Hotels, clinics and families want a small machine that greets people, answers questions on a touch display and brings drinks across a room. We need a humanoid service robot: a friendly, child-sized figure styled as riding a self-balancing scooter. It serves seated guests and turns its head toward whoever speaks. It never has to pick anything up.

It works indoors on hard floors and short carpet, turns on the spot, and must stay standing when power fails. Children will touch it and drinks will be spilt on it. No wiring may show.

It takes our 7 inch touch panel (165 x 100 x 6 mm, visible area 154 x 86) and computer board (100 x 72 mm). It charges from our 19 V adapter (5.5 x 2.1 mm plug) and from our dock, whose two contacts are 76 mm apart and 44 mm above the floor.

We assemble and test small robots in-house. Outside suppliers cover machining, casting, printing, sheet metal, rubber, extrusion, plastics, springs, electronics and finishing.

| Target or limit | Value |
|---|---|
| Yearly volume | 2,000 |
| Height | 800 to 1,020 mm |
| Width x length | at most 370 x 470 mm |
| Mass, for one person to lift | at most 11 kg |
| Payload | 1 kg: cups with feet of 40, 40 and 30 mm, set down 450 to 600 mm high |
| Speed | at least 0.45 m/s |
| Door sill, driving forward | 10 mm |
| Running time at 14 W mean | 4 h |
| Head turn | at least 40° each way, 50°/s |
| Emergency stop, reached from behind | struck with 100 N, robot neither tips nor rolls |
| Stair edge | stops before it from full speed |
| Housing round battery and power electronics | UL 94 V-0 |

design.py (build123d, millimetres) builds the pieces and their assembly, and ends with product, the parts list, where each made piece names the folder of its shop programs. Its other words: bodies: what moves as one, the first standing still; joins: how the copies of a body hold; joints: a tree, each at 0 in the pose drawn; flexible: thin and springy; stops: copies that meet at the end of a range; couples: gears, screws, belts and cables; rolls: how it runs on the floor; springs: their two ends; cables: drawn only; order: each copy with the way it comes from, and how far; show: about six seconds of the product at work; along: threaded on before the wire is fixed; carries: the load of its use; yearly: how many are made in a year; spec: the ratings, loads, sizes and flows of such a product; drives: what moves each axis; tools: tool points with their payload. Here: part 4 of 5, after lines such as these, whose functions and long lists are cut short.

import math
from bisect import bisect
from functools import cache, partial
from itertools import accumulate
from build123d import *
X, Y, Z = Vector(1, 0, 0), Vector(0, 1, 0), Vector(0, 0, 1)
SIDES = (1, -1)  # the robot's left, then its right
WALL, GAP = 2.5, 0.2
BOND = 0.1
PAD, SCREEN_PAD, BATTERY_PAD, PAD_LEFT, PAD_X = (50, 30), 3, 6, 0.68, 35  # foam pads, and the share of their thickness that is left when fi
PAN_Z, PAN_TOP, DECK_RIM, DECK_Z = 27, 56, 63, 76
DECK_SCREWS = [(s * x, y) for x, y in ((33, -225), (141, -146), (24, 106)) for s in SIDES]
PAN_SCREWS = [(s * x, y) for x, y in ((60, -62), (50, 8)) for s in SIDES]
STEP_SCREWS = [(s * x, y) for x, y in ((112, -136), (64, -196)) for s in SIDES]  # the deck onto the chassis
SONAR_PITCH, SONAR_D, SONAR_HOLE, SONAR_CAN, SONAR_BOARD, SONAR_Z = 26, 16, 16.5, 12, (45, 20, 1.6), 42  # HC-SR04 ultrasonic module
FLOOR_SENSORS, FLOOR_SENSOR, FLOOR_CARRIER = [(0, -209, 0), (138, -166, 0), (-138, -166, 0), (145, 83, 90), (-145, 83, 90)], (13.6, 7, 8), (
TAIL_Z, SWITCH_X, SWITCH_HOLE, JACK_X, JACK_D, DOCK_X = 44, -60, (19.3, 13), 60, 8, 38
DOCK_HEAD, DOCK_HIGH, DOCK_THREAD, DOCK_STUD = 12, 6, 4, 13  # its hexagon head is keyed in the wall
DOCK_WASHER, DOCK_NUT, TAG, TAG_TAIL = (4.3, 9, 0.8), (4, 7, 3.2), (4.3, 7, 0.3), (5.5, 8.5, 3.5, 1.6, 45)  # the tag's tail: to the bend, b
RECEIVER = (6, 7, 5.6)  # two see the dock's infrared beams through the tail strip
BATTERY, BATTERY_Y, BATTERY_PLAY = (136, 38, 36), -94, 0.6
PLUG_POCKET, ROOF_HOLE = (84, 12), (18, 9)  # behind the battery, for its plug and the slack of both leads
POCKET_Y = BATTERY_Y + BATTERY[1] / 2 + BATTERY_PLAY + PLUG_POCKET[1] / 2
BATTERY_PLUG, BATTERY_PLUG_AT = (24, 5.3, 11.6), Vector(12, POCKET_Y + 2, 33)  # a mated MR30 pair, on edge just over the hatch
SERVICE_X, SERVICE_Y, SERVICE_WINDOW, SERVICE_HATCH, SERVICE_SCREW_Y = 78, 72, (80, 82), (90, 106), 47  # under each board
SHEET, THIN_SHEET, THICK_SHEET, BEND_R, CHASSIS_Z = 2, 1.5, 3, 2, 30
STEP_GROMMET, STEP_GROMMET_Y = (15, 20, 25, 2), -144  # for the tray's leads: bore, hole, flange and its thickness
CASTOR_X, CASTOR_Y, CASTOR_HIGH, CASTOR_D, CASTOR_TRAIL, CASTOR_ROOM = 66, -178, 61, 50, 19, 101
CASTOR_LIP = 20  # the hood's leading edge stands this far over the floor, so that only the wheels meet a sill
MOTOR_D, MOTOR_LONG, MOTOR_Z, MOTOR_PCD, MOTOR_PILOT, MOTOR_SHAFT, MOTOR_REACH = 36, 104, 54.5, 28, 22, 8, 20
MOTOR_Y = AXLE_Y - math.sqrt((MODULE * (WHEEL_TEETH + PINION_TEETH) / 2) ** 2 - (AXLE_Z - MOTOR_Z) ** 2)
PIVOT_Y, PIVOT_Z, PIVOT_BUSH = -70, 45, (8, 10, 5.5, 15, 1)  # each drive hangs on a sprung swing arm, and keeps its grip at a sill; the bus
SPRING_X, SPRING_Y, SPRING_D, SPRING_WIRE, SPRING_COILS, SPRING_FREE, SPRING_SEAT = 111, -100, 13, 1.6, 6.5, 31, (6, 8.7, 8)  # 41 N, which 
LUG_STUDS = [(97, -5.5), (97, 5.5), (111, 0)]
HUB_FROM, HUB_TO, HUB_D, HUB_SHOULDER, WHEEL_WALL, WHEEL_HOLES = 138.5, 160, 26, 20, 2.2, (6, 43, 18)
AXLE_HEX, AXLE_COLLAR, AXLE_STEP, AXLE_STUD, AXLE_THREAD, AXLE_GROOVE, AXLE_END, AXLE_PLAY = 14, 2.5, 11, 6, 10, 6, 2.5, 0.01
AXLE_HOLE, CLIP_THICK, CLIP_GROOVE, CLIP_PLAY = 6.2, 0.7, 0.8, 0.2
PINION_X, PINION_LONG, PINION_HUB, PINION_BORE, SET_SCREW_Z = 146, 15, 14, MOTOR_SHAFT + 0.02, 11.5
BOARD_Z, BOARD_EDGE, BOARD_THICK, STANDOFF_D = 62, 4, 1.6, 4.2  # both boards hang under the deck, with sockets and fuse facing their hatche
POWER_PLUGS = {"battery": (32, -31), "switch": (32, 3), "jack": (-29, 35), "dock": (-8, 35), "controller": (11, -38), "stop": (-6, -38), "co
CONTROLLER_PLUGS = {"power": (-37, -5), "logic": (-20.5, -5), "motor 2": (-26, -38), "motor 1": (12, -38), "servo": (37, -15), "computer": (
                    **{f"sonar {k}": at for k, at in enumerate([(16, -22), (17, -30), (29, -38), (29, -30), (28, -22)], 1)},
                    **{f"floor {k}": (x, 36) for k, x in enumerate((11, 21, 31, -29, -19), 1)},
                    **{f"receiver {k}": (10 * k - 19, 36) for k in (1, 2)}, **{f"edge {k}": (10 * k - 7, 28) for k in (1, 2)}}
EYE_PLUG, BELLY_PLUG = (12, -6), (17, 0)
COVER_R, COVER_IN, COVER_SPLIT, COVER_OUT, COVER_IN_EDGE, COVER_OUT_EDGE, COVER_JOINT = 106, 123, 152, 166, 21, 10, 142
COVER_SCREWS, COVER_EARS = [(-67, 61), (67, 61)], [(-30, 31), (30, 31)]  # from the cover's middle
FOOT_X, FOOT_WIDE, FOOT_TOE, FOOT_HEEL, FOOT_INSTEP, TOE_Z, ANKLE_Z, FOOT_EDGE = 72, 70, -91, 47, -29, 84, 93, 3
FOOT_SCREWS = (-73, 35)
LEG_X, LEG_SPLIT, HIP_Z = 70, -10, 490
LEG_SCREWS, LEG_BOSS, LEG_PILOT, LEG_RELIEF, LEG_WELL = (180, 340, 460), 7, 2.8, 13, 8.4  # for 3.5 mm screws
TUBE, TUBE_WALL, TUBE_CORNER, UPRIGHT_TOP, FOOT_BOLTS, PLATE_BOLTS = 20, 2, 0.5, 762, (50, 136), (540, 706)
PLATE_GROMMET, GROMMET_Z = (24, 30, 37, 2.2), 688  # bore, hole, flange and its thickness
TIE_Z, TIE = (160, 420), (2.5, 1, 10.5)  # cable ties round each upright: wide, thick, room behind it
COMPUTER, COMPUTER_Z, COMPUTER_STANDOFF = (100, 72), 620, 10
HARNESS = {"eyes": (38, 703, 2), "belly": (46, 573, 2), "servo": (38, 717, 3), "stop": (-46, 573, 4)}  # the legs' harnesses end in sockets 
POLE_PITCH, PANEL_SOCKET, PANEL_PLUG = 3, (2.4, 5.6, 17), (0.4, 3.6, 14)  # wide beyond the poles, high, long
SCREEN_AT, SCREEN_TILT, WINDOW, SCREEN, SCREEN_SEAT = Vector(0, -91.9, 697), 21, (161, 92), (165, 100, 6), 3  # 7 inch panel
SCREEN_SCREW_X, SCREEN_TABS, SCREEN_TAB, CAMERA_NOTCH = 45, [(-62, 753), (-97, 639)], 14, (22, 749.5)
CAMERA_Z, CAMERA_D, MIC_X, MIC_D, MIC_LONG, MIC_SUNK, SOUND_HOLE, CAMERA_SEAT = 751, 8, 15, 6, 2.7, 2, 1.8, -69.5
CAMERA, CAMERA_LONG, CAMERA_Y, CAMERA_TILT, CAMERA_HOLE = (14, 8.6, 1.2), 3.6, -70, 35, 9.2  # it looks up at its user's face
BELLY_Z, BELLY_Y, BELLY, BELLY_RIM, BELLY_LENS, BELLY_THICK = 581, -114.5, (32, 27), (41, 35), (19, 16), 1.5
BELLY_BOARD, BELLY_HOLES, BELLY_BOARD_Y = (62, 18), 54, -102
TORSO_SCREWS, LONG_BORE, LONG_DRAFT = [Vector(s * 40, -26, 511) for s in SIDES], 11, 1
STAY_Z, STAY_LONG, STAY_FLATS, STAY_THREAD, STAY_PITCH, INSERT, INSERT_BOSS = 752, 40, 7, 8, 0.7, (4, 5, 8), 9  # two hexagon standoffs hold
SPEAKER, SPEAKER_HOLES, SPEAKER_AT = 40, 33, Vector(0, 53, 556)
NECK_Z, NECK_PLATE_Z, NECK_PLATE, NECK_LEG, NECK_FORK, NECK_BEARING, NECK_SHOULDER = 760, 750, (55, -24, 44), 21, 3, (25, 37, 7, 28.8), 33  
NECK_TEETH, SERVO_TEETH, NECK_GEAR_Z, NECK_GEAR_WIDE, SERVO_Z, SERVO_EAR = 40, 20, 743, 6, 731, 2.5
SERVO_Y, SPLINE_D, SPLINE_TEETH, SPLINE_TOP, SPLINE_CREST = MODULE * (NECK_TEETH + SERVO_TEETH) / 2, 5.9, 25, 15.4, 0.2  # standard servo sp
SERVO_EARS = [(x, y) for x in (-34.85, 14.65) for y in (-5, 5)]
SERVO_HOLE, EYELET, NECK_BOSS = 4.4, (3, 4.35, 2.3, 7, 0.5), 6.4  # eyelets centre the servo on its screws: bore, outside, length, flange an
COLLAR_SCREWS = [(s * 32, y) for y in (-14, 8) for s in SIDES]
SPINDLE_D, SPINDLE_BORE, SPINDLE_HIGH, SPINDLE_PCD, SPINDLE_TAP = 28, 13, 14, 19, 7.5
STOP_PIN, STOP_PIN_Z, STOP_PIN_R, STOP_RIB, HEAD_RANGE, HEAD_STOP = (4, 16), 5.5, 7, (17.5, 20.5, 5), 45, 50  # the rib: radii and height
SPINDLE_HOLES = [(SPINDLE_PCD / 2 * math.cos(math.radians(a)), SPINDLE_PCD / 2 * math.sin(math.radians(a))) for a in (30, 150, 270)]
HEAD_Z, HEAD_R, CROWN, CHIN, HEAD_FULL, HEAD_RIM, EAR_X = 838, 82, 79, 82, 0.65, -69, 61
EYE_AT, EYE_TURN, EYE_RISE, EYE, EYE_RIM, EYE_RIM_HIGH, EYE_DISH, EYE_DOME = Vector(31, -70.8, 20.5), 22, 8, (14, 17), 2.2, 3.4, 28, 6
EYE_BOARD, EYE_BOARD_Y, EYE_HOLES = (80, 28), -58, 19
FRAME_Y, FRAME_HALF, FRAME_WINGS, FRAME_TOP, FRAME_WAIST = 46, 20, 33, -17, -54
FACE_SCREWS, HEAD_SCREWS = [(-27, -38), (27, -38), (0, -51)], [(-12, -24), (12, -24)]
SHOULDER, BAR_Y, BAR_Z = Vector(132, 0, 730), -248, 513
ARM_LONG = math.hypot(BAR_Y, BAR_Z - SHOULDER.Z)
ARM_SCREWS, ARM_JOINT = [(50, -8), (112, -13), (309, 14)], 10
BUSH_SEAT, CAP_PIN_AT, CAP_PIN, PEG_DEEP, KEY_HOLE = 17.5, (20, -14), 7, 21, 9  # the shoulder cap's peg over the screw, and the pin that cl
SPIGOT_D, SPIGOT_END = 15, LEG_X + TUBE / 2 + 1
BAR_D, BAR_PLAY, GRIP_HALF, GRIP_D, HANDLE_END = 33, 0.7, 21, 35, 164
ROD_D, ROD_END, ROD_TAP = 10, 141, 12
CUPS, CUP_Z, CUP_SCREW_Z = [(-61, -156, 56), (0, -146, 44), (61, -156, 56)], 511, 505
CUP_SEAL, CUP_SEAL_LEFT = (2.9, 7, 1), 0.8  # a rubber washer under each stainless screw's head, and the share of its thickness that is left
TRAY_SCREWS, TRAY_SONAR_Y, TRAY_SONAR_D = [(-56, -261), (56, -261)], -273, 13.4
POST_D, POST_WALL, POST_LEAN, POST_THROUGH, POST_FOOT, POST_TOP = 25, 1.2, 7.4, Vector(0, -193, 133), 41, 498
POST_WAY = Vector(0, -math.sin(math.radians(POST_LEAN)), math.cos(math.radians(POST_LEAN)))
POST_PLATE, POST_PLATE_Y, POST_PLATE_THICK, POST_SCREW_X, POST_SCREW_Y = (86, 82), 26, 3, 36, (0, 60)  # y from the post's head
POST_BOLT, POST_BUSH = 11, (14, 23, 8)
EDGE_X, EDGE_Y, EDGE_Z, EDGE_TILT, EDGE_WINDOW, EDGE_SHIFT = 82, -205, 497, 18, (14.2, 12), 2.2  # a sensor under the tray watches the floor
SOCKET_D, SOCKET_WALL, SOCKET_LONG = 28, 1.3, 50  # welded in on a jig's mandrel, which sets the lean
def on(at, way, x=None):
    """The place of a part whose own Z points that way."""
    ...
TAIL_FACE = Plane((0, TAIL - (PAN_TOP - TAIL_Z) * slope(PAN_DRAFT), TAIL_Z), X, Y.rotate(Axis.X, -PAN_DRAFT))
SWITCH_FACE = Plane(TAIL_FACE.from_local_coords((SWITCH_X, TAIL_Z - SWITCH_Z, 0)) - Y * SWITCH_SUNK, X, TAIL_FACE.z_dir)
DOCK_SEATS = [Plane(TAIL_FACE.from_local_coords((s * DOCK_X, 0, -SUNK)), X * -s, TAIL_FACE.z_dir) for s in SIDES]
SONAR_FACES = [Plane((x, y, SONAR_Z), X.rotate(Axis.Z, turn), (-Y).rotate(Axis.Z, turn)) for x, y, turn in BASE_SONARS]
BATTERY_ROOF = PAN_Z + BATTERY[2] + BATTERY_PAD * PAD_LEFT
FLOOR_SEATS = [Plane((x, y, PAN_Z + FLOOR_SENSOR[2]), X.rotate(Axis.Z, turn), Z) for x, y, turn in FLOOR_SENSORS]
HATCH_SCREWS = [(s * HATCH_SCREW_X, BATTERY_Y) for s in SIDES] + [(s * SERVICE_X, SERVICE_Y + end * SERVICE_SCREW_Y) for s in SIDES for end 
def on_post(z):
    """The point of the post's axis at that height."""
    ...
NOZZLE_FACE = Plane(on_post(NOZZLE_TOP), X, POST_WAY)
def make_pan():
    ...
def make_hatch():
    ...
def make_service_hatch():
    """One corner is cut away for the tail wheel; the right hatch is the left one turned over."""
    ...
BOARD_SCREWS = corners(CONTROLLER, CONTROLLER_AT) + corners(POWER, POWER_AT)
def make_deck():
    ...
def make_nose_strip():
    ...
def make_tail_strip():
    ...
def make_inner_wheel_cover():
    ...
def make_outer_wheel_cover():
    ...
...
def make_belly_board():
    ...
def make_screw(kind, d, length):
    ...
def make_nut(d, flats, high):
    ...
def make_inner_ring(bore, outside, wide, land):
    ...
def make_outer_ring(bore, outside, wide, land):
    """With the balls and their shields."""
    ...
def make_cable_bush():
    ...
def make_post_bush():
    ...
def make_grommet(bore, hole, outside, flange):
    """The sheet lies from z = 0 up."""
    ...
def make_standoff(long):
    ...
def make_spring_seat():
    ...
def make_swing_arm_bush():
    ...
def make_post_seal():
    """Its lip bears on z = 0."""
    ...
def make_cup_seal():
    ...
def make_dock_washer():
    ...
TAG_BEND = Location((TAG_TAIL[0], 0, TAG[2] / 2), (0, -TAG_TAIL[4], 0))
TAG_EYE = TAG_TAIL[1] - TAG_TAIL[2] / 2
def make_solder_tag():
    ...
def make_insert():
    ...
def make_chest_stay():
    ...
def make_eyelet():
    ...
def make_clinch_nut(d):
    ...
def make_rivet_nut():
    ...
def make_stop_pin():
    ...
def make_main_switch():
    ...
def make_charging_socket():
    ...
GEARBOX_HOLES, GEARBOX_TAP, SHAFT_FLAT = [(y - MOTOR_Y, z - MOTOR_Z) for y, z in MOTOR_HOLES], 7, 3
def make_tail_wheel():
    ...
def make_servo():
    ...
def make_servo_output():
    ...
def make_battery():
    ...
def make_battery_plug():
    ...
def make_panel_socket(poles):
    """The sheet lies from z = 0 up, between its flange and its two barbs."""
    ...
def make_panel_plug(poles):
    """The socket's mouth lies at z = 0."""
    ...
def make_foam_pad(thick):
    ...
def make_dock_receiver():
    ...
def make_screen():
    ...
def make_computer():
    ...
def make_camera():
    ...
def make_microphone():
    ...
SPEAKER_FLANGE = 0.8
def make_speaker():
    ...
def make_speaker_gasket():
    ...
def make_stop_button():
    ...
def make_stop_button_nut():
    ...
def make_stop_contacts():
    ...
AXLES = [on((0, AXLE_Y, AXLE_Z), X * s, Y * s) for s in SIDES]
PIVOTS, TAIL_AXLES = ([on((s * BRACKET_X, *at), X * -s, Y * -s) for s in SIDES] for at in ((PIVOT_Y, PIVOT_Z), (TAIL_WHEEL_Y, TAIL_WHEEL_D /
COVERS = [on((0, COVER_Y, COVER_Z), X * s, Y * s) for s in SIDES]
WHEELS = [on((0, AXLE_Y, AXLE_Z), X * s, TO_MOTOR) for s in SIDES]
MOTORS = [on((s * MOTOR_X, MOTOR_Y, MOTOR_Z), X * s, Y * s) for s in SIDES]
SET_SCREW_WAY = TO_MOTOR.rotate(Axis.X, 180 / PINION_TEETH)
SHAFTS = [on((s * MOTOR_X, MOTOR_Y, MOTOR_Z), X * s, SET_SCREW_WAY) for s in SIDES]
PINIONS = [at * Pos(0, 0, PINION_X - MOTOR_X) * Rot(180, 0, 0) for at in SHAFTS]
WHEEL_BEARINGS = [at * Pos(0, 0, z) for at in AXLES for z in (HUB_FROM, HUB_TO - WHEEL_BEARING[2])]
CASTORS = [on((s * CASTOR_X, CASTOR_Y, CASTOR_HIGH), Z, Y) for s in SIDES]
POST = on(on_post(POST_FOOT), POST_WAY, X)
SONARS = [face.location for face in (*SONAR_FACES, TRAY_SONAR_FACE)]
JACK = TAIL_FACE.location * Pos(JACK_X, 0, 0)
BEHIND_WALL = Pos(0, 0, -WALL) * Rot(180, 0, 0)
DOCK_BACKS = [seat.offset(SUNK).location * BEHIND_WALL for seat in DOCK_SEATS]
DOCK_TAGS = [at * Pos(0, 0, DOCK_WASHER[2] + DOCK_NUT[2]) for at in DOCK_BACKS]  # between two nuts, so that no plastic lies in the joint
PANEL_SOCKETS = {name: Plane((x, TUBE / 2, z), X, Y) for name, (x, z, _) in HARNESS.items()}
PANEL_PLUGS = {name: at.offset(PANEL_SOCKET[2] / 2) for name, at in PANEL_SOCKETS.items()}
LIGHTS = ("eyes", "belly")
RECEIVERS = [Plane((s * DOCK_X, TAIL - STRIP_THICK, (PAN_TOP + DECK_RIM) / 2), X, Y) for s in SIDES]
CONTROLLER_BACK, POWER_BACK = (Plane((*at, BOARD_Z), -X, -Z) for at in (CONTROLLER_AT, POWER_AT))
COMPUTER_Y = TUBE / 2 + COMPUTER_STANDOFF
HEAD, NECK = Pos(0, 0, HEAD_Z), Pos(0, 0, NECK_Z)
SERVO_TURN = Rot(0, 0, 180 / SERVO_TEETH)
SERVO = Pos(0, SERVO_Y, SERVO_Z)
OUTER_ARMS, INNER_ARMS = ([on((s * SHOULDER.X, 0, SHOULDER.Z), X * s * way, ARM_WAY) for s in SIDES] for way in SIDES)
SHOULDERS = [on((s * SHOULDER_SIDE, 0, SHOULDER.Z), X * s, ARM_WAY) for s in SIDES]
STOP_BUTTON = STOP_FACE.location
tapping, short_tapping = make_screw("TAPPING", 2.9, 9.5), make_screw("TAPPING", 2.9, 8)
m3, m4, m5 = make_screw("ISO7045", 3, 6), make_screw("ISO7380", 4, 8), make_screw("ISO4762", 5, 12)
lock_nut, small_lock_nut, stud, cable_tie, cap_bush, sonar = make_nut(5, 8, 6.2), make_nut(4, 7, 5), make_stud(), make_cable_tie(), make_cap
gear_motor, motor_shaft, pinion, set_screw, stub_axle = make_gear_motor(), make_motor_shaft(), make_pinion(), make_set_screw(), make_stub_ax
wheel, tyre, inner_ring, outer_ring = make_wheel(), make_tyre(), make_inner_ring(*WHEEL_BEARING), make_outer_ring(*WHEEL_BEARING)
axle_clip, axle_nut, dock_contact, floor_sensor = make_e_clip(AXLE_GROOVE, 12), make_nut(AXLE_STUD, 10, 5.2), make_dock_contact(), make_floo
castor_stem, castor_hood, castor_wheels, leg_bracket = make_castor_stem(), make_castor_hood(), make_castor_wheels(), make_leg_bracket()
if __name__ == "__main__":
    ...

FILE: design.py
    swing_pin, swing_bush, swing_spring, tail_axle, tail_wheel = make_swing_arm_pin(), make_swing_arm_bush(), make_swing_arm_spring(), make_tail_axle(), make_tail_wheel()
    spring_seat, service_hatch, receiver, dock_washer, solder_tag = make_spring_seat(), make_service_hatch(), make_dock_receiver(), make_dock_washer(), make_solder_tag()
    light_socket, light_plug = make_panel_socket(HARNESS["eyes"][2]), make_panel_plug(HARNESS["eyes"][2])
    insert, chest_stay, eyelet, cup_seal, post_bush = make_insert(), make_chest_stay(), make_eyelet(), make_cup_seal(), make_post_bush()
    inner_cover, outer_cover, foot, leg_front, leg_back = make_inner_wheel_cover(), make_outer_wheel_cover(), make_foot(), make_leg_front(), make_leg_back()
    clinch_nut, rivet_nut, microphone, eye_rim, eye_lens, handle_cap = make_clinch_nut(4), make_rivet_nut(), make_microphone(), make_eye_rim(), make_eye_lens(), make_handle_cap()

    assembly = Compound(children=[
        Location() * make_chassis(),  # Chassis-1
        POST * make_post_socket(),  # Post socket-1
        *[Pos(*at, CHASSIS_Z) * stud for at in STUDS],  # Bracket stud
        *[Pos(*at, CHASSIS_Z + SHEET) * clinch_nut for at in PAN_SCREWS],  # Pan nut
        Pos(0, STEP_GROMMET_Y, CASTOR_HIGH) * make_grommet(*STEP_GROMMET),  # Step grommet-1
        CONTROLLER_BACK.location * make_controller_board(),  # Controller board-1
        POWER_BACK.location * make_power_board(),  # Power board-1
        *[on((*at, BOARD_Z - BOARD_THICK), -Z) * tapping for at in BOARD_SCREWS],  # Board screw
        Location() * make_left_drive_bracket(),  # Left drive bracket-1
        Location() * make_right_drive_bracket(),  # Right drive bracket-1
        *[Rot(0, 0, turn) * leg_bracket for turn in (0, 180)],  # Leg bracket
        *[Pos(x, y, LUG_Z + THICK_SHEET * ((abs(x), y) in LUG_STUDS)) * small_lock_nut for x, y in STUDS],  # Bracket nut
        Location() * make_left_swing_arm(),  # Left swing arm-1
        Location() * make_right_swing_arm(),  # Right swing arm-1
        *[on((s * x, PIVOT_Y, PIVOT_Z), X * s * way) * swing_bush for s in SIDES for x, way in ((SWING_OUT, 1), (SWING_IN, -1))],  # Swing arm bush
        *[at * swing_pin for at in PIVOTS],  # Swing arm pin
        *[Pos(s * SPRING_X, SPRING_Y, SPRING_FOOT) * swing_spring for s in SIDES],  # Swing arm spring
        *[on((s * SPRING_X, SPRING_Y, z), way) * spring_seat for z, way in ((SWING_TOP, -Z), (CHASSIS_Z, Z)) for s in SIDES],  # Spring seat
        *[at * gear_motor for at in MOTORS],  # Gear motor
        *[at * motor_shaft for at in SHAFTS],  # Gear motor shaft
        *[at * Pos(*hole, THICK_SHEET) * make_screw("ISO7045", 3, 8) for at in MOTORS for hole in GEARBOX_HOLES],  # Motor screw with thread lock
        *[at * pinion for at in PINIONS],  # Pinion
        *[at * on((SHAFT_FLAT + 4, 0, SET_SCREW_Z), X) * set_screw for at in PINIONS],  # Set screw with thread lock
        *[at * Pos(0, 0, SWING_OUT) * stub_axle for at in AXLES],  # Stub axle
        *[at * tail_axle for at in TAIL_AXLES],  # Tail axle
        *[at * Pos(0, 0, AXLE_COLLAR + CLIP_PLAY) * tail_wheel for at in TAIL_AXLES],  # Tail wheel
        *[at * on(Z * z, -Z, X) * axle_nut for places, z in ((AXLES, MOTOR_X), (PIVOTS + TAIL_AXLES, -THICK_SHEET)) for at in places],  # Axle nut with thread lock
        *[at * wheel for at in WHEELS],  # Wheel
        *[at * tyre for at in WHEELS],  # Tyre
        *[at * inner_ring for at in WHEEL_BEARINGS],  # Wheel bearing inner ring
        *[at * outer_ring for at in WHEEL_BEARINGS],  # Wheel bearing outer ring
        *[at * on(Z * (z + CLIP_PLAY), Z, Y) * axle_clip for places, z in ((AXLES, HUB_TO), (PIVOTS, PIVOT_JOURNAL[1]), (TAIL_AXLES, TAIL_JOURNAL[1])) for at in places],  # Axle clip
        *[at * castor_stem for at in CASTORS],  # Castor stem
        *[at * castor_hood for at in CASTORS],  # Castor hood
        *[at * castor_wheels for at in CASTORS],  # Castor wheels
        *[at * Pos(0, 0, SHEET) * make_nut(8, 13, 6.8) for at in CASTORS],  # Castor nut with thread lock
        Location() * make_pan(),  # Pan-1
        *[on((*at, PAN_Z), -Z) * make_screw("ISO7380", 4, 10) for at in PAN_SCREWS],  # Pan screw with nylon patch
        *[at * sonar for at in SONARS],  # Ultrasonic sensor
        *[seat.location * floor_sensor for seat in FLOOR_SEATS],  # Floor sensor
        SWITCH_FACE.location * make_main_switch(),  # Main switch-1
        JACK * make_charging_socket(),  # Charging socket-1
        JACK * BEHIND_WALL * make_nut(8, 13, 4),  # Socket nut-1
        *[seat.location * Rot(0, 0, 30) * dock_contact for seat in DOCK_SEATS],  # Dock contact
        *[at * dock_washer for at in DOCK_BACKS],  # Dock washer
        *[at * Pos(0, 0, DOCK_WASHER[2]) * make_nut(*DOCK_NUT) for at in DOCK_BACKS],  # Dock nut
        *[at * solder_tag for at in DOCK_TAGS],  # Dock tag
        *[at * Pos(0, 0, TAG[2]) * small_lock_nut for at in DOCK_TAGS],  # Tag nut
        Pos(0, BATTERY_Y, PAN_Z) * make_battery(),  # Battery-1
        *[on((s * PAD_X, BATTERY_Y, BATTERY_ROOF), -Z, X) * make_foam_pad(BATTERY_PAD) for s in SIDES],  # Battery pad
        Pos(BATTERY_PLUG_AT) * make_battery_plug(),  # Battery plug-1
        Pos(0, BATTERY_Y, PAN_Z) * make_hatch(),  # Battery hatch-1
        *[on((s * SERVICE_X, SERVICE_Y, PAN_Z - SHEET * (s < 0)), Z * s, X * s) * service_hatch for s in SIDES],  # Service hatch
        *[on((*at, PAN_Z - SHEET), -Z) * tapping for at in HATCH_SCREWS],  # Hatch screw
        Location() * make_nose_strip(),  # Nose strip-1
        Location() * make_tail_strip(),  # Tail strip-1
        *[seat.location * receiver for seat in RECEIVERS],  # Dock receiver
        Location() * make_deck(),  # Deck-1
        *[on((*at, CASTOR_HIGH), -Z) * tapping for at in STEP_SCREWS],  # Step screw
        *[on((*at, PAN_TOP - WALL), -Z) * tapping for at in DECK_SCREWS],  # Deck screw
        *[at * inner_cover for at in COVERS],  # Inner wheel cover
        *[at * Pos(*ear, BRACKET_OUT) * tapping for at in COVERS for ear in COVER_EARS],  # Inner cover screw
        *[at * outer_cover for at in COVERS],  # Outer wheel cover
        *[at * Pos(*hole, COVER_JOINT + WALL) * tapping for at in COVERS for hole in COVER_SCREWS],  # Outer cover screw
        Pos(LEG_X, 0, 0) * make_left_upright(),  # Left upright-1
        Pos(-LEG_X, 0, 0) * make_right_upright(),  # Right upright-1
        *[on((s * (LUG_X - TUBE_WALL), 0, z), X * -s) * m5 for s in SIDES for z in FOOT_BOLTS],  # Upright bolt
        *[on((s * (LUG_X + THICK_SHEET), 0, z), X * s) * lock_nut for s in SIDES for z in FOOT_BOLTS],  # Upright nut
        *[Pos(s * LEG_X, 0, z) * cable_tie for s in SIDES for z in TIE_Z],  # Cable tie
        *[Pos(s * FOOT_X, 0, 0) * foot for s in SIDES],  # Foot
        *[on((s * FOOT_X, y, DECK_Z - WALL), -Z) * tapping for s in SIDES for y in FOOT_SCREWS],  # Foot screw
        *[Pos(s * LEG_X, 0, 0) * leg_front for s in SIDES],  # Leg front
        *[Pos(s * LEG_X, 0, 0) * leg_back for s in SIDES],  # Leg back
        *[on((s * LEG_X, TUBE / 2 + WALL, z), Y) * make_screw("TAPPING", 3.5, 45) for s in SIDES for z in LEG_SCREWS],  # Leg screw
        Location() * make_torso_plate(),  # Torso plate-1
        *[on((x, TUBE / 2 - TUBE_WALL, z), -Y) * m5 for x, z in PLATE_HOLES[0][0]],  # Plate bolt
        *[on((x, PLATE_Y, z), Y) * lock_nut for x, z in PLATE_HOLES[0][0]],  # Plate nut
        *[on((x, TUBE / 2, z), -Y) * clinch_nut for x, z in BACK_SCREWS + TAB_SCREWS],  # Clinch nut
        facing(1, TUBE / 2, GROMMET_Z).location * make_grommet(*PLATE_GROMMET),  # Plate grommet-1
        *[PANEL_SOCKETS[name].location * light_socket for name in LIGHTS],  # Light socket
        *[PANEL_PLUGS[name].location * light_plug for name in LIGHTS],  # Light plug
        PANEL_SOCKETS["servo"].location * make_panel_socket(HARNESS["servo"][2]),  # Servo socket-1
        PANEL_PLUGS["servo"].location * make_panel_plug(HARNESS["servo"][2]),  # Servo plug-1
        PANEL_SOCKETS["stop"].location * make_panel_socket(HARNESS["stop"][2]),  # Stop socket-1
        PANEL_PLUGS["stop"].location * make_panel_plug(HARNESS["stop"][2]),  # Stop plug-1
        *[on((x, TUBE / 2, z), Y) * make_standoff(COMPUTER_STANDOFF) for x, z in PLATE_HOLES[2][0]],  # Computer standoff
        facing(1, COMPUTER_Y, COMPUTER_Z).location * make_computer(),  # Computer-1
        *[on((x, COMPUTER_Y + BOARD_THICK, z), Y) * m3 for x, z in PLATE_HOLES[2][0]],  # Computer screw with thread lock
        Location() * make_torso_front(),  # Torso front-1
        *[on(at, Y) * insert for at in STAYS],  # Chest insert
        *[on(at, Y) * chest_stay for at in STAYS],  # Chest standoff
        *[on(at + Y * (STAY_LONG + TUBE_WALL), Y) * m4 for at in STAYS],  # Chest screw with nylon patch
        SCREEN_FACE.offset(-SCREEN_SEAT).location * make_screen(),  # Screen-1
        SCREEN_FACE.offset(-SCREEN_SEAT - SCREEN[2] - SCREEN_PAD * PAD_LEFT).location * make_foam_pad(SCREEN_PAD),  # Screen pad-1
        Location() * make_screen_bracket(),  # Screen bracket-1
        *[on((s * SCREEN_SCREW_X, y + THIN_SHEET, z), Y) * short_tapping for y, z in SCREEN_TABS for s in SIDES],  # Screen screw
        CAMERA_FACE.location * make_camera(),  # Camera-1
        *[on((s * MIC_X, CAMERA_SEAT - MIC_SUNK, CAMERA_Z), -Y) * microphone for s in SIDES],  # Microphone
        facing(-1, BELLY_Y + BELLY_THICK, BELLY_Z).location * make_belly_surround(),  # Belly surround-1
        facing(-1, BELLY_Y + BELLY_THICK, BELLY_Z).location * make_belly_lens(),  # Belly lens-1
        facing(-1, BELLY_BOARD_Y + BOARD_THICK, BELLY_Z).location * make_belly_board(),  # Belly light board-1
        *[on((x, BELLY_BOARD_Y + BOARD_THICK, BELLY_Z), Y) * tapping for x, _ in BELLY_BOARD_HOLES],  # Belly screw
        Location() * make_torso_back(),  # Torso back-1
        *[on(at + Y * WALL, Y) * tapping for at in TORSO_SCREWS],  # Torso screw
        *[on((x, PLATE_Y + WALL, z), Y) * m4 for x, z in BACK_SCREWS],  # Back screw with nylon patch
        on(SPEAKER_AT, Y, X) * make_speaker(),  # Speaker-1
        on(SPEAKER_AT, Y, X) * make_speaker_gasket(),  # Speaker gasket-1
        *[on(at - Y * SPEAKER_FLANGE, -Y) * tapping for at in SPEAKER_SCREWS],  # Speaker screw
        STOP_BUTTON * make_stop_button(),  # Stop button-1
        STOP_BUTTON * BEHIND_WALL * make_stop_button_nut(),  # Stop button nut-1
        STOP_BUTTON * make_stop_contacts(),  # Stop button contacts-1
        Location() * make_neck_bracket(),  # Neck bracket-1
        *[on((x, PLATE_Y + NECK_FORK - BOND, z), Y) * m4 for x, z in TAB_SCREWS],  # Neck screw with nylon patch
        NECK * Rot(180, 0, 0) * make_inner_ring(*NECK_BEARING),  # Neck bearing inner ring-1
        NECK * Rot(180, 0, 0) * make_outer_ring(*NECK_BEARING),  # Neck bearing outer ring-1
        Location() * make_collar(),  # Collar-1
        *[Pos(*at, NECK_Z + WALL) * tapping for at in COLLAR_SCREWS],  # Collar screw
        SERVO * make_servo(),  # Servo-1
        SERVO * SERVO_TURN * make_servo_output(),  # Servo output-1
        *[SERVO * Pos(*at, 0) * eyelet for at in SERVO_EARS],  # Servo eyelet
        *[SERVO * on((*at, -EYELET[4]), -Z) * tapping for at in SERVO_EARS],  # Servo screw
        Pos(0, SERVO_Y, NECK_GEAR_Z) * SERVO_TURN * make_servo_pinion(),  # Servo pinion-1
        Pos(0, SERVO_Y, NECK_GEAR_Z + NECK_GEAR_WIDE) * m3,  # Pinion screw with thread lock-1
        NECK * make_spindle(),  # Spindle-1
        NECK * on((0, STOP_PIN_R, STOP_PIN_Z), Y) * make_stop_pin(),  # Stop pin-1
        Pos(0, 0, NECK_GEAR_Z) * make_neck_gear(),  # Neck gear-1
        *[on((*at, NECK_Z - NECK_BEARING[2] - WALL), -Z) * make_screw("ISO7045", 3, 8) for at in SPINDLE_HOLES],  # Gear screw with thread lock
        HEAD * make_head_frame(),  # Head frame-1
        *[HEAD * Pos(*at, FRAME_FOOT + THIN_SHEET) * m3 for at in SPINDLE_HOLES],  # Frame screw with thread lock
        HEAD * on(Z * (FRAME_FOOT + THIN_SHEET + 1), -Z) * make_cable_bush(),  # Cable bush-1
        HEAD * make_face_shell(),  # Face-1
        *[HEAD * on((x, THIN_SHEET - FRAME_Y, z), Y) * tapping for x, z in FACE_SCREWS],  # Face screw
        *[HEAD * seat.location * eye_rim for seat in EYE_SEATS],  # Eye rim
        *[HEAD * seat.location * eye_lens for seat in EYE_SEATS],  # Eye lens
        HEAD * facing(-1, EYE_BOARD_Y + BOARD_THICK, EYE_AT.Z).location * make_eye_board(),  # Eye light board-1
        *[HEAD * on(at + Y * BOARD_THICK, Y) * tapping for at in EYE_SCREWS],  # Eye screw
        HEAD * make_cap(),  # Cap-1
        HEAD * make_head_back(),  # Head back-1
        *[HEAD * on((x, FRAME_Y - THIN_SHEET, z), -Y) * make_clinch_nut(3) for x, z in HEAD_SCREWS],  # Head nut
        *[HEAD * on((x, FRAME_Y + WALL, z), Y) * m3 for x, z in HEAD_SCREWS],  # Head screw with nylon patch
        HEAD * make_left_ear_cover(),  # Left ear cover-1
        HEAD * make_right_ear_cover(),  # Right ear cover-1
        HEAD * make_left_ear_accent(),  # Left ear accent-1
        HEAD * make_right_ear_accent(),  # Right ear accent-1
        POST * make_post(),  # Post-1
        *[at * post_bush for at in (POST, Pos(POST_HEAD))],  # Post bush
        NOZZLE_FACE.location * make_post_seal(),  # Post seal-1
        POST * on((0, -SOCKET_D / 2, POST_BOLT), -Y) * make_screw("ISO4762", 5, 35),  # Post bolt-1
        POST * on((0, SOCKET_D / 2, POST_BOLT), Y, X) * lock_nut,  # Post nut-1
        Pos(POST_HEAD) * make_post_plate(),  # Post plate-1
        *[Pos(at + Z * POST_PLATE_THICK) * tapping for at in POST_SCREWS],  # Post screw
        Location() * make_tray_bottom(),  # Tray bottom-1
        *[seat.location * floor_sensor for seat in EDGE_SEATS],  # Edge sensor
        on((0, BAR_Y, BAR_Z), X) * make_handlebar_rod(),  # Handlebar rod-1
        Location() * make_tray_top(),  # Tray top-1
        *[Pos(x, y, CUP_SCREW_Z + WALL) * cup_seal for x, y, _ in CUPS],  # Cup seal
        *[Pos(x, y, CUP_SCREW_Z + WALL + CUP_SEAL[2] * CUP_SEAL_LEFT) * tapping for x, y, _ in CUPS],  # Cup screw
        *[on((*at, BAR_Z - WALL), -Z) * tapping for at in TRAY_SCREWS],  # Tray screw
        *[on((s * LUG_X, 0, SHOULDER.Z), X * s) * rivet_nut for s in SIDES],  # Rivet nut
        INNER_ARMS[0] * make_left_inner_arm(),  # Left inner arm-1
        OUTER_ARMS[0] * make_left_outer_arm(),  # Left outer arm-1
        INNER_ARMS[1] * make_right_inner_arm(),  # Right inner arm-1
        OUTER_ARMS[1] * make_right_outer_arm(),  # Right outer arm-1
        *[at * Pos(x, s * y, WALL - ARM_JOINT) * tapping for s, at in zip(SIDES, INNER_ARMS) for x, y in ARM_SCREWS],  # Arm screw
        *[on((s * (SPIGOT_END + WALL), 0, SHOULDER.Z), X * s) * make_screw("ISO7380", 4, 16) for s in SIDES],  # Shoulder screw with nylon patch
        *[on((s * (ROD_END + WALL), BAR_Y, BAR_Z), X * s) * make_screw("ISO7380", 4, 12) for s in SIDES],  # Fist screw with nylon patch
        *[at * Pos(x, 0, z) * cap_bush for at in OUTER_ARMS for x, z in ((0, BUSH_SEAT), (ARM_LONG, ROD_END + WALL - SHOULDER.X))],  # Cap bush
        SHOULDERS[0] * make_left_shoulder_cap(),  # Left shoulder cap-1
        SHOULDERS[1] * make_right_shoulder_cap(),  # Right shoulder cap-1
        *[on((s * (SHOULDER.X + GRIP_HALF), BAR_Y, BAR_Z), X * s) * handle_cap for s in SIDES],  # Handle cap
    ])

# ---------------------------------------------------------------- product

WHITE, BLUE, NAVY = "#f6f6f3 plastic", "#1049d8 plastic", "#272e3f plastic"
BLACK, RED, GREY = "black rubber", "red rubber", "grey rubber"
STOP_NAME = "latching emergency stop switch, 16 mm bush, 30 mm mushroom head, 1 NC, 3 A"
MOTOR_NAME = "36 mm DC gear motor with planetary gearbox 27:1 and Hall encoder, 12 V 2 A, 200 rpm, 0.65 N m"
CASTOR_NAME = f"swivel castor with twin 50 mm wheels and M8 x 10 stem, 40 kg, hood at least {CASTOR_LIP} over the floor"
SERVO_NAME = "standard-size hobby servo with potentiometer, 270 degrees, 5 V 1 A, 0.4 N m"


def made(material, finish, *names):
    return {name: {"folder": name.lower().replace(" ", "_"), "material": material, "finish": finish} for name in names}


def standard(part, *names):
    return {name: {"bought": part} for name in names}


def unit(part, material, finish, grams, *threads):
    return {"bought": part, "material": material, "finish": finish, "grams": grams} | ({"threads": list(threads)} if threads else {})


def thread(male, d, pitch, start, end):
    return {"male": male, "d": d, "pitch": pitch, "from": list(start), "to": list(end)}

def copies(name, first, last=None):
    """Copies first to last of a piece; with one number, the first so many."""
    return [f"{name}-{k}" for k in (range(first, last + 1) if last else range(1, first + 1))]


def of_side(name, k, each):
    """The copies on the left (1) or the right (2)."""
    return copies(name, (k - 1) * each + 1, k * each)


def xyz(v):
    return [round(c, 4) for c in Vector(v)]


def put(names, way=None, travel=20):
    return {"put": [names] if isinstance(names, str) else names} | ({"from": xyz(way), "travel": travel} if way else {})


def lead(names, *moves):
    return put(names) | {"path": [xyz(move) for move in moves]}


def group(name, *steps):
    return {"group": name, "steps": list(steps)}


def hinge(name, on_body, at, axis, **more):
    return {"name": name, "type": "hinge", "on": on_body, "moves": name, "at": xyz(at), "axis": xyz(axis), **more}


def cable(d, finish, *points):
    """Points on the body, or (body, point); the cable runs on smoothly through each."""
    on_bodies = [p if isinstance(p, tuple) and isinstance(p[0], str) else ("body", p) for p in points]
    spots = [Vector(p) for _, p in on_bodies]
    ways = [((b - p).normalized() if b != p else Vector()) + ((p - a).normalized() if a != p else Vector()) for a, p, b in zip(spots[:1] + spots, spots, spots[1:] + spots[-1:])]
    return {"d": d, "finish": finish, "through": [[body, xyz(p), xyz(way.normalized())] for (body, p), way in zip(on_bodies, ways)]}


def pair(d, *points, across=X, third=0.0):
    """A red and a black wire side by side along one way; third: the size of a grey one between them."""
    wires = [cable(d, finish, *points) for finish in (RED, BLACK)]
    for red, black in zip(*(wire["through"] for wire in wires)):
        at, way = Vector(red[1]), Vector(red[2])
        across = (across - way * across.dot(way)).normalized()
        red[1], black[1] = (xyz(at + across * s * 0.55 * (d + third)) for s in SIDES)
    return wires + [cable(third, GREY, *points)] * bool(third)


HANDS = [(1, 1, "left", "Left"), (2, -1, "right", "Right")]  # copy, side, name


def drive_steps(k, s, side, Side):
    out, (outer_bush, inner_bush) = X * s, of_side("Swing arm bush", k, 2)
    stub_nut, pin_nut, tail_nut = copies("Axle nut with thread lock", 6)[k - 1::2]
    _, pin_clip, tail_clip = copies("Axle clip", 6)[k - 1::2]
    return [group(f"{side} drive", put(f"{Side} drive bracket-1"), put(f"Tail axle-{k}", -out), put(tail_nut, out), put(f"Tail wheel-{k}", -out, 35), put(tail_clip, -Z, 25),
                  group(f"{side} swing arm", put(f"{Side} swing arm-1"), put(f"Spring seat-{k}", Z), put(outer_bush, out), put(inner_bush, -out),
                        put([f"Gear motor-{k}", f"Gear motor shaft-{k}"], -out, 170), put(of_side("Motor screw with thread lock", k, 4), out), put(f"Pinion-{k}", out, 30),
                        put(f"Set screw with thread lock-{k}", SET_SCREW_WAY, 10), put(f"Stub axle-{k}", out), put(stub_nut, -out, 10), put(f"Swing arm pin-{k}", out, 60), put(pin_clip, -Z, 15)),
                  put(f"@{side} swing arm", -out, 80), put(pin_nut, out)),
            group(f"{side} leg", put(f"Leg bracket-{k}"), put(f"{Side} upright-1", -out, 30), put(of_side("Upright bolt", k, 2), -out, 35), put(of_side("Upright nut", k, 2), out, 10)),
            put(f"Swing arm spring-{k}", Z, 30), put(f"@{side} drive", Z, 60), put(f"@{side} leg", Z, 60), put(of_side("Bracket nut", k, 5), Z, 30),
            put([f"Castor {part}-{k}" for part in ("stem", "hood", "wheels")], -Z, 40), put(f"Castor nut with thread lock-{k}", Z, 20)]


def wheel_steps(k, s, side, Side):
    out, bearing = X * s, lambda n: [f"Wheel bearing {ring} ring-{n}" for ring in ("inner", "outer")]
    return [put(f"Inner wheel cover-{k}", Z, 60), put(of_side("Inner cover screw", k, 2), out),
            group(f"{side} wheel", put(f"Wheel-{k}"), put(f"Tyre-{k}") | {"in_place": "poured"},  # the tyre is injection-moulded onto the wheel
                  put(bearing(2 * k - 1), -out), put(bearing(2 * k), out)),
            put(f"@{side} wheel", out, 40), put(f"Axle clip-{k}", -Z, 15), put(f"Outer wheel cover-{k}", out, 30), put(of_side("Outer cover screw", k, 2), out, 35)]


def arm_steps(k, s, side, Side):
    out = X * s
    return [group(f"{side} arm", put(f"{Side} outer arm-1"), put(f"{Side} inner arm-1", -out, 30), put(of_side("Arm screw", k, 3), -out, 55)),
            put(f"@{side} arm", out, 45), put(f"Shoulder screw with nylon patch-{k}", out, 100), put(f"Fist screw with nylon patch-{k}", out, 30),
            put(of_side("Cap bush", k, 2), out), put(f"{Side} shoulder cap-1", out, 70), put(f"Handle cap-{k}", out, 20)]


TAIL_OUT, POST_BACK = TAIL_FACE.z_dir, NOZZLE_FACE.y_dir
HARNESS_SOCKETS, HARNESS_PLUGS = ([*copies(f"Light {part}", 2), f"Servo {part}-1", f"Stop {part}-1"] for part in ("socket", "plug"))
ORDER = [
    put("Chassis-1"), put("Post socket-1", POST_WAY, 30), put(copies("Bracket stud", 10), -Z, 15), put(copies("Pan nut", 4), Z), put(copies("Spring seat", 3, 4), -Z), put("Step grommet-1", Z),
    *(step for hand in HANDS for step in drive_steps(*hand)),
    group("deck", put("Deck-1"), put(copies("Foot", 2), Z), put(copies("Foot screw", 4), -Z), put(["Controller board-1", "Power board-1"], -Z, 40), put(copies("Board screw", 8), -Z, 30)),
    put("@deck", Z, 740), put(copies("Step screw", 4), -Z, 50),
    group("tray", put("Tray bottom-1"), group("post", put("Post-1"), put("Post plate-1", Z), put("Post bush-2", Z), put("Post bush-1", -POST_WAY)), put("@post", POST_WAY, 490), put(copies("Post screw", 4), Z, 25),
          put(copies("Edge sensor", 2), EDGE_SEATS[0].z_dir, 35), put("Ultrasonic sensor-5", Z, 30), put("Handlebar rod-1", Z), put("Tray top-1", Z, 30),
          put(copies("Cup seal", 3), Z, 40), put(copies("Cup screw", 3), Z, 40), put(copies("Tray screw", 2), -Z, 40), put("Post seal-1", -POST_WAY, 100)),
    put("@tray", POST_WAY, 110), put("Post bolt-1", -POST_BACK, 60), lead("Post nut-1", POST_BACK * 8, Z * -60),
    group("pan", put("Pan-1"), put(copies("Ultrasonic sensor", 4), Z, 30), put(copies("Floor sensor", 5), Z, 35), put(["Main switch-1", "Charging socket-1", *copies("Dock contact", 2)], TAIL_OUT, 30),
          put("Socket nut-1", -TAIL_OUT, 15), *(put(copies(name, 2), -TAIL_OUT, DOCK_STUD - 1) for name in ("Dock washer", "Dock nut", "Dock tag", "Tag nut")), put(copies("Battery pad", 2), -Z, 45),
          put(["Nose strip-1", "Tail strip-1"], Z), put(copies("Dock receiver", 2), -Y)),
    # The power board's battery lead is threaded through the pan's roof hole, and hangs out of the pocket
    put("@pan", -Z, 75), put(copies("Pan screw with nylon patch", 4), -Z), put(copies("Deck screw", 6), -Z, 45),
    *(step for hand in HANDS for step in wheel_steps(*hand)),
    # Both legs' harnesses are laid behind the bare uprights, through deck and feet, and end above the hips
    put(copies("Cable tie", 4)) | {"in_place": "tied"}, put(copies("Leg front", 2), -Y, 30), put(copies("Leg back", 2), Y, 70), put(copies("Leg screw", 6), Y, 100),
    *(put(f"Rivet nut-{k}", X * s) for k, s, *_ in HANDS),
    group("torso plate", put("Torso plate-1"), put(copies("Clinch nut", 6), -Y), put(copies("Computer standoff", 4), -Y), put("Plate grommet-1", Y)),
    put("@torso plate", Y, 40), put(copies("Plate bolt", 4), -Y, 40), put(copies("Plate nut", 4), Y), put(HARNESS_SOCKETS, -Y),
    group("chest", put("Torso front-1"), put(copies("Chest insert", 2), Y, 60), group("belly light", put("Belly surround-1"), put("Belly lens-1", Y)), put("@belly light", -Y), put("Belly light board-1", Y, 120), put(copies("Belly screw", 2), Y, 120),
          put(["Camera-1", *copies("Microphone", 2)], Y, 80), put("Screen-1", Y, 120), group("screen bracket", put("Screen bracket-1"), put("Screen pad-1", SCREEN_FACE.z_dir)),
          put("@screen bracket", Y, 110), put(copies("Screen screw", 4), Y, 110), put(copies("Chest standoff", 2), Y, 60)),
    lead("@chest", Y * -20, Z * 300), put(copies("Chest screw with nylon patch", 2), Y, 40),
    group("head", put("Spindle-1"), put("Stop pin-1", Y), group("head frame", put("Head frame-1"), put(copies("Head nut", 2), -Y)), put("@head frame", Z),
          put(copies("Frame screw with thread lock", 3), Z, 60), put("Cable bush-1", Z),
          group("face", put("Face-1"), *(put(f"{part}-{k}", seat.z_dir) for part in ("Eye lens", "Eye rim") for k, seat in enumerate(EYE_SEATS, 1)),
                put("Eye light board-1", Y, 70), put(copies("Eye screw", 2), Y, 70), put("Cap-1", Y, 75)),
          put("@face", -Y, 60), put(copies("Face screw", 3), Y, 110), put("Head back-1", Y, 75), put(copies("Head screw with nylon patch", 2), Y, 50),
          *(put(f"{Side} ear {part}-1", X * s) for _, s, _, Side in HANDS for part in ("cover", "accent"))),
    group("neck", put("Neck bracket-1"), put(["Neck bearing inner ring-1", "Neck bearing outer ring-1"], Z), put("Collar-1", Z), put(copies("Collar screw", 4), Z, 50),
          put("@head", Z, 60), put("Neck gear-1", -Z, 30), put(copies("Gear screw with thread lock", 3), -Z, 30),
          group("servo", put(["Servo-1", "Servo output-1"]), put("Servo pinion-1", Z), put("Pinion screw with thread lock-1", Z), put(copies("Servo eyelet", 4), -Z, 30)),
          put("@servo", -Z, 30), put(copies("Servo screw", 4), -Z, 40)),
    put("@neck", Z, 80), put(copies("Neck screw with nylon patch", 2), Y, 40), put("Computer-1", Y), put(copies("Computer screw with thread lock", 4), Y), put(HARNESS_PLUGS[:3], Y),
    group("back", put("Torso back-1"), group("speaker", put("Speaker-1"), put("Speaker gasket-1", Y)), put("@speaker", -Y, 110), put(copies("Speaker screw", 4), -Y, 110),
          put("Stop button-1", STOP_FACE.z_dir), *(lead(f"Stop button {part}-1", STOP_FACE.z_dir * -down, Y * -120) for part, down in (("nut", 9), ("contacts", 4)))),
    # Stop button and loudspeaker are plugged in on their service loops, with the back held 170 off
    put("Stop plug-1", Y), put("@back", Y, 170), put(copies("Back screw with nylon patch", 4), Y, 110), put(copies("Torso screw", 2), Y, 170),
    *(step for hand in HANDS for step in arm_steps(*hand)),
    # The base's leads and the harnesses are now plugged into both boards, straight up through the open hatches; the battery is plugged in below its well
    put("Battery-1", -Z, 45), put("Battery plug-1", -Z, 30), put(["Battery hatch-1", *copies("Service hatch", 2)], -Z, 30), put(copies("Hatch screw", 6), -Z),
]


def socket(board, plugs, name):
    """From a socket on one of the base's boards, straight down."""
    return [board.from_local_coords((*plugs[name], BOARD_THICK + more)) for more in (0, 10)]


def toward(start, way):
    """From a socket, in a bow over the hatch, and on along a way."""
    out = Vector(way[0]) - start[-1]
    return [*start, start[-1] + Vector(out.X, out.Y).normalized() * 9 - Z * 10, *way]


def power(name, *way):
    return toward(socket(POWER_BACK, POWER_PLUGS, name), way)


def controller(name, *way):
    return toward(socket(CONTROLLER_BACK, CONTROLLER_PLUGS, name), way)


def computer(x, row):
    """From a plug in the computer's upper (1) or lower (-1) row, outward."""
    at = Vector(x, COMPUTER_Y + BOARD_THICK + 3, COMPUTER_Z + row * (COMPUTER[1] / 2 - 2))
    return [at, at + Z * row * 10]


def tail(face, deep, x=0.0):
    """From a terminal behind the tail's wall, forward."""
    return [face.from_local_coords((x, 0, -deep - more)) for more in (0, 6)]


def dock_tag(k):
    """Into the eye of a dock contact's tag."""
    eye = (DOCK_TAGS[k - 1] * TAG_BEND * Pos(TAG_EYE, 0, 0)).position
    return [eye - Y * 5, eye]


def panel_socket(name):
    """From the front, into a socket in the torso plate."""
    return [PANEL_SOCKETS[name].offset(-PANEL_SOCKET[2] / 2 - more).origin for more in (6, 0)]


def panel_plug(name):
    """From the plug in that socket, backward."""
    return [PANEL_PLUGS[name].offset(PANEL_PLUG[2] / 2 + more).origin for more in (0, 6)]


def battery_plug(s):
    """From the left (1) or right (-1) end of the battery's plug, in a bow that lets it be drawn out of its pocket."""
    end, bow = PLUG_POCKET[0] / 2 - 4, 10
    return [BATTERY_PLUG_AT + X * s * BATTERY_PLUG[0] / 2, *((s * x, POCKET_Y, BATTERY_PLUG_AT.Z + z) for x, z in ((end - bow, 0), (end, bow), (end - bow, 2 * bow)))]


def riser(s, k=0.0):
    """Up from under a board, inside the upright; k sets the cables of a bundle apart."""
    return [(s * (50 + k), 21, 44), (s * (47 + k), 4, 54), (s * 35, -3 + k / 2, 65)]


def ridge(s, x):
    """Up from under a board, and forward under the deck's ridge, over the motors and the battery."""
    return [*riser(s, x / 4), (s * 16 + x / 4, -10, 74), (x, -32, 80), (x, -60, 80), (x, -112, 78)]


def across(k):
    """From under the power board, behind the motors, to under the controller."""
    return [*riser(-1, k), (0, k - 2, 68), *riser(1, k)[::-1]]


def post(x):
    """From the ridge down through the step's grommet, and up the post beside its bolt."""
    way = [(0, -133, 76), (0, STEP_GROMMET_Y, 66), (0, STEP_GROMMET_Y, 54), (0, -153, 37), (0, -170, 31.8), *(on_post(POST_FOOT + up) for up in (0, 10, 25)),
           on_post(140), on_post(POST_TOP - 30), on_post(POST_TOP + 8)]
    return [Vector(at) + X * x for at in way]


def over_step(s, y):
    """Outward on the chassis's step, under the deck's ribs, where no castor reaches."""
    return [(s * x, y, CASTOR_HIGH + SHEET + 1.7) for x in (44, 56, 100, 120)]


def over_tail_wheel(s):
    """Outward over a tail wheel and its side member, to the floor sensor there."""
    return [(s * x, y, z) for x, y, z in ((122, 110, 49), (134, 109, 51), (143, 100, 51), (145, 89, 48))]


def hip(s, x):
    """From a leg's outer lane inward behind the upright, and forward under the torso plate."""
    return [(s * 72, 17, 508), (s * (x + 1), 14, 518), (s * x, 0, 533)]


def leg(x, y):
    """Up a leg behind its upright, beside the screw wells."""
    return [(x, y + 3, 48)] + [(x, y, z) for z in (DECK_Z - 14, ANKLE_Z + 2, *LEG_SCREWS, HIP_Z + 4)]


def grommet(x, z):
    """Forward through the torso plate, beside the middle of its grommet."""
    return [(x, y, GROMMET_Z + z) for y in (PLATE_Y + 4, TUBE / 2 - 4)]


def sonar_back(face):
    """Into the plug behind an ultrasonic module."""
    return [face.from_local_coords((0, 0, -SONAR_CAN - SONAR_BOARD[2] - 2 - more)) for more in (4, 0)]


def carrier_back(seat):
    """Into the back of a floor or edge sensor."""
    return [seat.offset(FLOOR_CARRIER[2] + more).origin for more in (5, 0)]


INNER_LANE, OUTER_LANE, LANE_Y = LEG_X - 8.2, LEG_X + 8.2, (14.5, 19.5)

# Rails:
#   battery 11.1 V, 6 A, 8 A for a moment: 3S2P pack > three-pole MR30 plug > 10 A fuse > main switch > power board. The third pole takes the pack's own thermistor to the charger.
#   charging 19 V, 1.7 A: socket or dock > a diode each > 2.5 A fuse > LT3652 charger (12.6 V, 1.5 A, cells at 0 to 40 C) > pack.
#     Four lines of the seven-core logic lead report it: CORD (from the socket, ahead of its diode), CHARGE (either inlet), and the charger's CHRG and FAULT.
#     Only CORD holds the wheels still; from its dock the robot drives off when CHRG says that the pack is full, or when it is called.
#   motor rail 11.1 V, 4 A, 6.4 A for a moment: power board > relay, whose coil runs through a 0.5 A resettable fuse and the stop button > the bridges on the controller board.
#   computer rail 5 V, 1.6 A: the charging supply, or else the battery > LM2596 on the power board > computer > screen, camera, microphones and loudspeaker.
#   controller rail 5 V, 1.5 A: main switch > 1.5 A resettable fuse > LM2596 on the controller board > servo, ultrasonic sensors and lights; 3.3 V from it for the STM32, encoders and infrared sensors.
# The stop button cuts the motor rail and the servo's supply, and drops a second relay that shorts both motors, as does any loss of power. Controller and sensors stay on, and an input reports the stop.
# Each gear motor: a DRV8871 bridge (3.2 A limit) and two encoder inputs, through one six-core cable. Servo: a pulse output, three cores.
# Ultrasonic sensors: trigger and echo pins, four cores each. Floor sensors, edge sensors and dock receivers: an input each, three cores. Lights: a MOSFET each, two wires.
# The computer commands the controller over a three-core serial lead. The controller ramps the wheels at 1 m/s2 at most, and reverses at 0.2 m/s. There is no holding brake and no fan.
# Each lead ends in a keyed plug; only the battery's and those in the torso plate are drawn
CABLES = [
    *pair(2.6, *battery_plug(1), (11, POCKET_Y, 53), (0, POCKET_Y, 64), (0, POCKET_Y, 76), *power("battery", (-76, 34, 40), *riser(-1), (-16, -8, 75), (-3, -28, 88), (0, -56, 88))[::-1], across=Z, third=1.2),
    *pair(2.6, *battery_plug(-1), (-21, POCKET_Y + 1, 53), *((-14, BATTERY_Y + BATTERY[1] / 2 + more, 53) for more in (2, 0)), across=Z, third=1.2),
    *pair(2.6, *power("switch", (-74, 90, 41), *tail(SWITCH_FACE, 17.1)[::-1])),
    *pair(1.8, *power("jack", (-24, 94, 40), (24, 94, 40), (50, 104, 42), *tail(TAIL_FACE, 13, JACK_X)[::-1]), across=-X),
    cable(1.8, RED, *power("dock", (-46, 98, 37), (-24, 94, 36), (22, 94, 36), (33, 104, 40), *dock_tag(1))),
    cable(1.8, BLACK, *power("dock", (-42, 105, 39), *dock_tag(2))),
    *pair(2.6, *power("controller", (-62, 30, 41), *across(-4))[:-1], *controller("power", (66, 34, 41), across(-4)[-1])[::-1]),
    cable(3.5, GREY, *power("logic", *across(4))[:-1], *controller("logic", (62, 36, 41), across(4)[-1])[::-1]),
    cable(1.3, BLACK, *power("chassis", (-97, 18, 44), (-LUG_STUDS[1][0], LUG_STUDS[1][1] + 3.5, 43))),  # to a tag under a bracket nut
    *(cable(4, BLACK, *controller(f"motor {k}", *riser(1, 2 * s), (20, -8, 69), (s * 3 + 3, -22, 72), (s * 3, MOTOR_Y, 60),
                                  *((f"{side} swing arm", (s * (MOTOR_X - MOTOR_LONG - more), MOTOR_Y, MOTOR_Z - 7.2)) for more in (7.5, 4.5)))) for k, s, side, _ in HANDS),
    cable(2.5, GREY, *controller("sonar 1", *ridge(1, 10), (18, -150, 70), (21, -190, 68), (17, -207, 63), (9, -208, 50), *sonar_back(SONAR_FACES[0]))),
    *(cable(2.5, GREY, *controller(f"sonar {k + 1}", *ridge(1, s * 14), (s * 22, -141, 69), *over_step(s, -153), (s * 128, -166, 62), (s * 122, -183, 49), *sonar_back(SONAR_FACES[k]))) for k, s, *_ in HANDS),
    cable(2.5, GREY, *controller("sonar 4", (32, 76, 44), (8, 97, 46), *(at + Z * 4 for at in sonar_back(SONAR_FACES[3])))),
    cable(2.5, GREY, *controller("sonar 5", *ridge(1, 7), *post(4.5), (11, -239, 509), (17, -243, 504.5), (17, -252, 504), (15, TRAY_SONAR_Y + SONAR_CAN + SONAR_BOARD[2], 506))),
    *(cable(2, GREY, *controller(f"edge {k}", *ridge(1, s - 7.5), *post(s - 4.7), (s * 6 - 4, -237, 510), (s * 30, -220, 511), (s * 72, EDGE_Y + 2, 511), *carrier_back(EDGE_SEATS[k - 1]))) for k, s, *_ in HANDS),
    cable(2, GREY, *controller("floor 1", *ridge(1, -11), (-18, -150, 70), (-21, -190, 68), (-13, -208, 62), *carrier_back(FLOOR_SEATS[0]))),
    *(cable(2, GREY, *controller(f"floor {k + 1}", *ridge(1, s * 18), (s * 26, -138, 68), *over_step(s, -148), (s * 132, -157, 59), *carrier_back(FLOOR_SEATS[k]))) for k, s, *_ in HANDS),
    cable(2, GREY, *socket(CONTROLLER_BACK, CONTROLLER_PLUGS, "floor 4"), (111, 111, 46), *over_tail_wheel(1), *carrier_back(FLOOR_SEATS[3])),
    cable(2, GREY, *controller("floor 5", (50, 96, 42), (24, 90, 49), (-24, 90, 49), (-64, 93, 47), (-102, 106, 48), *over_tail_wheel(-1), *carrier_back(FLOOR_SEATS[4]))),
    *(cable(2, GREY, *controller(f"receiver {k}", *way, *(RECEIVERS[k - 1].offset(-RECEIVER[2] - more).origin - Z * 2 for more in (5, 0))))
      for k, way in ((1, [(50, 111, 46)]), (2, [(44, 112, 47), (24, 115, 55), (-26, 116, 56)]))),
    *pair(1.6, *power("computer", *leg(-INNER_LANE, LANE_Y[1])), (-58, 21, 510), (-48, 23, 527), (-33, 24, 538), (-27, 24.6, 556), *computer(-27, -1)[::-1]),
    *pair(1.3, *power("stop", *leg(-OUTER_LANE, LANE_Y[0])), *hip(-1, 54), (-50, -12, 558), *panel_socket("stop")),
    *pair(1.3, *panel_plug("stop"), (-56, 43, 588), (-68, 46, 630), (-54, 50, 667), (-32, 52, 654), (-34, 50, 604), (-20, 52, 584), (-5, 64, 599), (0, 84, 608), (0, 100, 608),
          *(STOP_FACE.offset(-deep).origin for deep in (37, 34))),  # with a service loop
    cable(2.5, GREY, *controller("computer", (INNER_LANE, 30, 41), *leg(INNER_LANE, LANE_Y[0])), (58, 18, 510), (48, 22, 527), (33, 24, 538), (27, 24.6, 556), *computer(27, -1)[::-1]),
    *pair(1.2, *controller("belly", (INNER_LANE, 34, 41), *leg(INNER_LANE, LANE_Y[1])), (54, 16, 510), (50, 0, 524), (48, -12, 558), *panel_socket("belly")),
    *pair(1.2, *panel_plug("belly"), (34, 37, 570), (21, 28, 566), (20, 8, 564), (32, -26, 556), (36, -56, 566), *((BELLY_PLUG[0], BELLY_BOARD_Y + BOARD_THICK + more, BELLY_Z) for more in (12, 0))),
    cable(2.5, BLACK, *controller("servo", (OUTER_LANE - 5, 30, 41), *leg(OUTER_LANE, LANE_Y[0])), *hip(1, 56.5), (56.5, -2, 600), (56, -4, 680), (46, -13, 706), *panel_socket("servo")),
    cable(2.5, BLACK, *panel_plug("servo"), (44, 44, 713), (36, 55, 708), (25, 46, 707), (20, 33, 708), (10.1, SERVO_Y, 708)),
    *pair(1.2, *controller("eyes", (OUTER_LANE, 34, 41), *leg(OUTER_LANE, LANE_Y[1])), *hip(1, 53.5), (53.5, -3, 600), (52, -4, 670), (44, -11, 694), *panel_socket("eyes")),
    *pair(1.2, *panel_plug("eyes"), (31, 40, 696), (22, 44, 680), (8, 38, 682), (3, 26, 694), *grommet(3, 7), (0, 0, 706), (0, 0, 718), (0, 0, NECK_GEAR_Z - 5),
          *(("head", at) for at in ((0, 0, NECK_Z + SPINDLE_HIGH), (0, 0, 795), (6, -10, 828), *((EYE_PLUG[0], EYE_BOARD_Y + BOARD_THICK + more, HEAD_Z + EYE_AT.Z + EYE_PLUG[1]) for more in (16, 0))))),
    cable(3, BLACK, *computer(27, 1), (16, 24.6, 679), *grommet(6, -2), (22, -18, 686), (56, -50, 684), *(SCREEN_FACE.from_local_coords((65, 0, -SCREEN_SEAT - SCREEN[2] - more)) for more in (10, 0))),
    cable(2, GREY, *computer(-9, 1), (-5, 24, 677), *grommet(-2, -4), (-2, -30, 720), (0, -54, CAMERA_Z), CAMERA_FACE.from_local_coords((0, 3, -CAMERA[2]))),
    *(wire for plug, x in ((9, MIC_X), (-27, -MIC_X)) for wire in pair(0.9, *computer(plug, 1), (plug / 2, 24, 680), *grommet(plug / 4, 1), (x / 2, -30, 720), (x, -54, CAMERA_Z), (x, CAMERA_SEAT - MIC_SUNK + MIC_LONG, CAMERA_Z))),
    *pair(1.2, *computer(9, -1), (11, 31, 572), (13, 39, 581), (16, 44, 622), (34, 48, 658), (56, 48, 637), (48, 47, 599), (26, 42, 579), (9, 28, 563), (0, 29, SPEAKER_AT.Z), SPEAKER_AT - Y * 18),  # with a service loop
]

product = {
    "name": "Humanoid service robot on a scooter-styled wheeled base",
    "yearly": 2000,
    "pieces": {
        **made("ABS V0", NAVY, "Pan", "Deck"),
        **made("ABS", NAVY, "Inner wheel cover", "Outer wheel cover"),
        **made("ABS", BLUE, "Foot", "Leg front", "Leg back", *(f"{Side} {part}" for *_, Side in HANDS for part in ("inner arm", "outer arm", "ear accent"))),
        **made("ABS", WHITE, "Torso front", "Torso back", "Collar", "Face", "Head back", "Tray top", "Tray bottom", "Handle cap", *(f"{Side} {part}" for *_, Side in HANDS for part in ("shoulder cap", "ear cover"))),
        **made("ABS", "#17171c plastic", "Eye rim", "Belly surround"),
        **made("PC", "#5c1c18 plastic", "Nose strip", "Tail strip"),
        **made("PC", "#0c0c0e plastic", "Cap"),
        **made("PC", "#5a32e6 plastic", "Eye lens"),
        **made("PC", "#2e22c8 plastic", "Belly lens"),
        **made("PA6-GF30", "black plastic", "Neck bracket"),
        **made("acetal (POM)", "black plastic", "Wheel"),
        **made("acetal (POM)", "white plastic", "Neck gear", "Servo pinion"),
        **made("TPE", "black rubber", "Tyre"),
        **made("steel DC01", "zinc steel", "Chassis", "Left drive bracket", "Right drive bracket", "Leg bracket", "Left swing arm", "Right swing arm"),
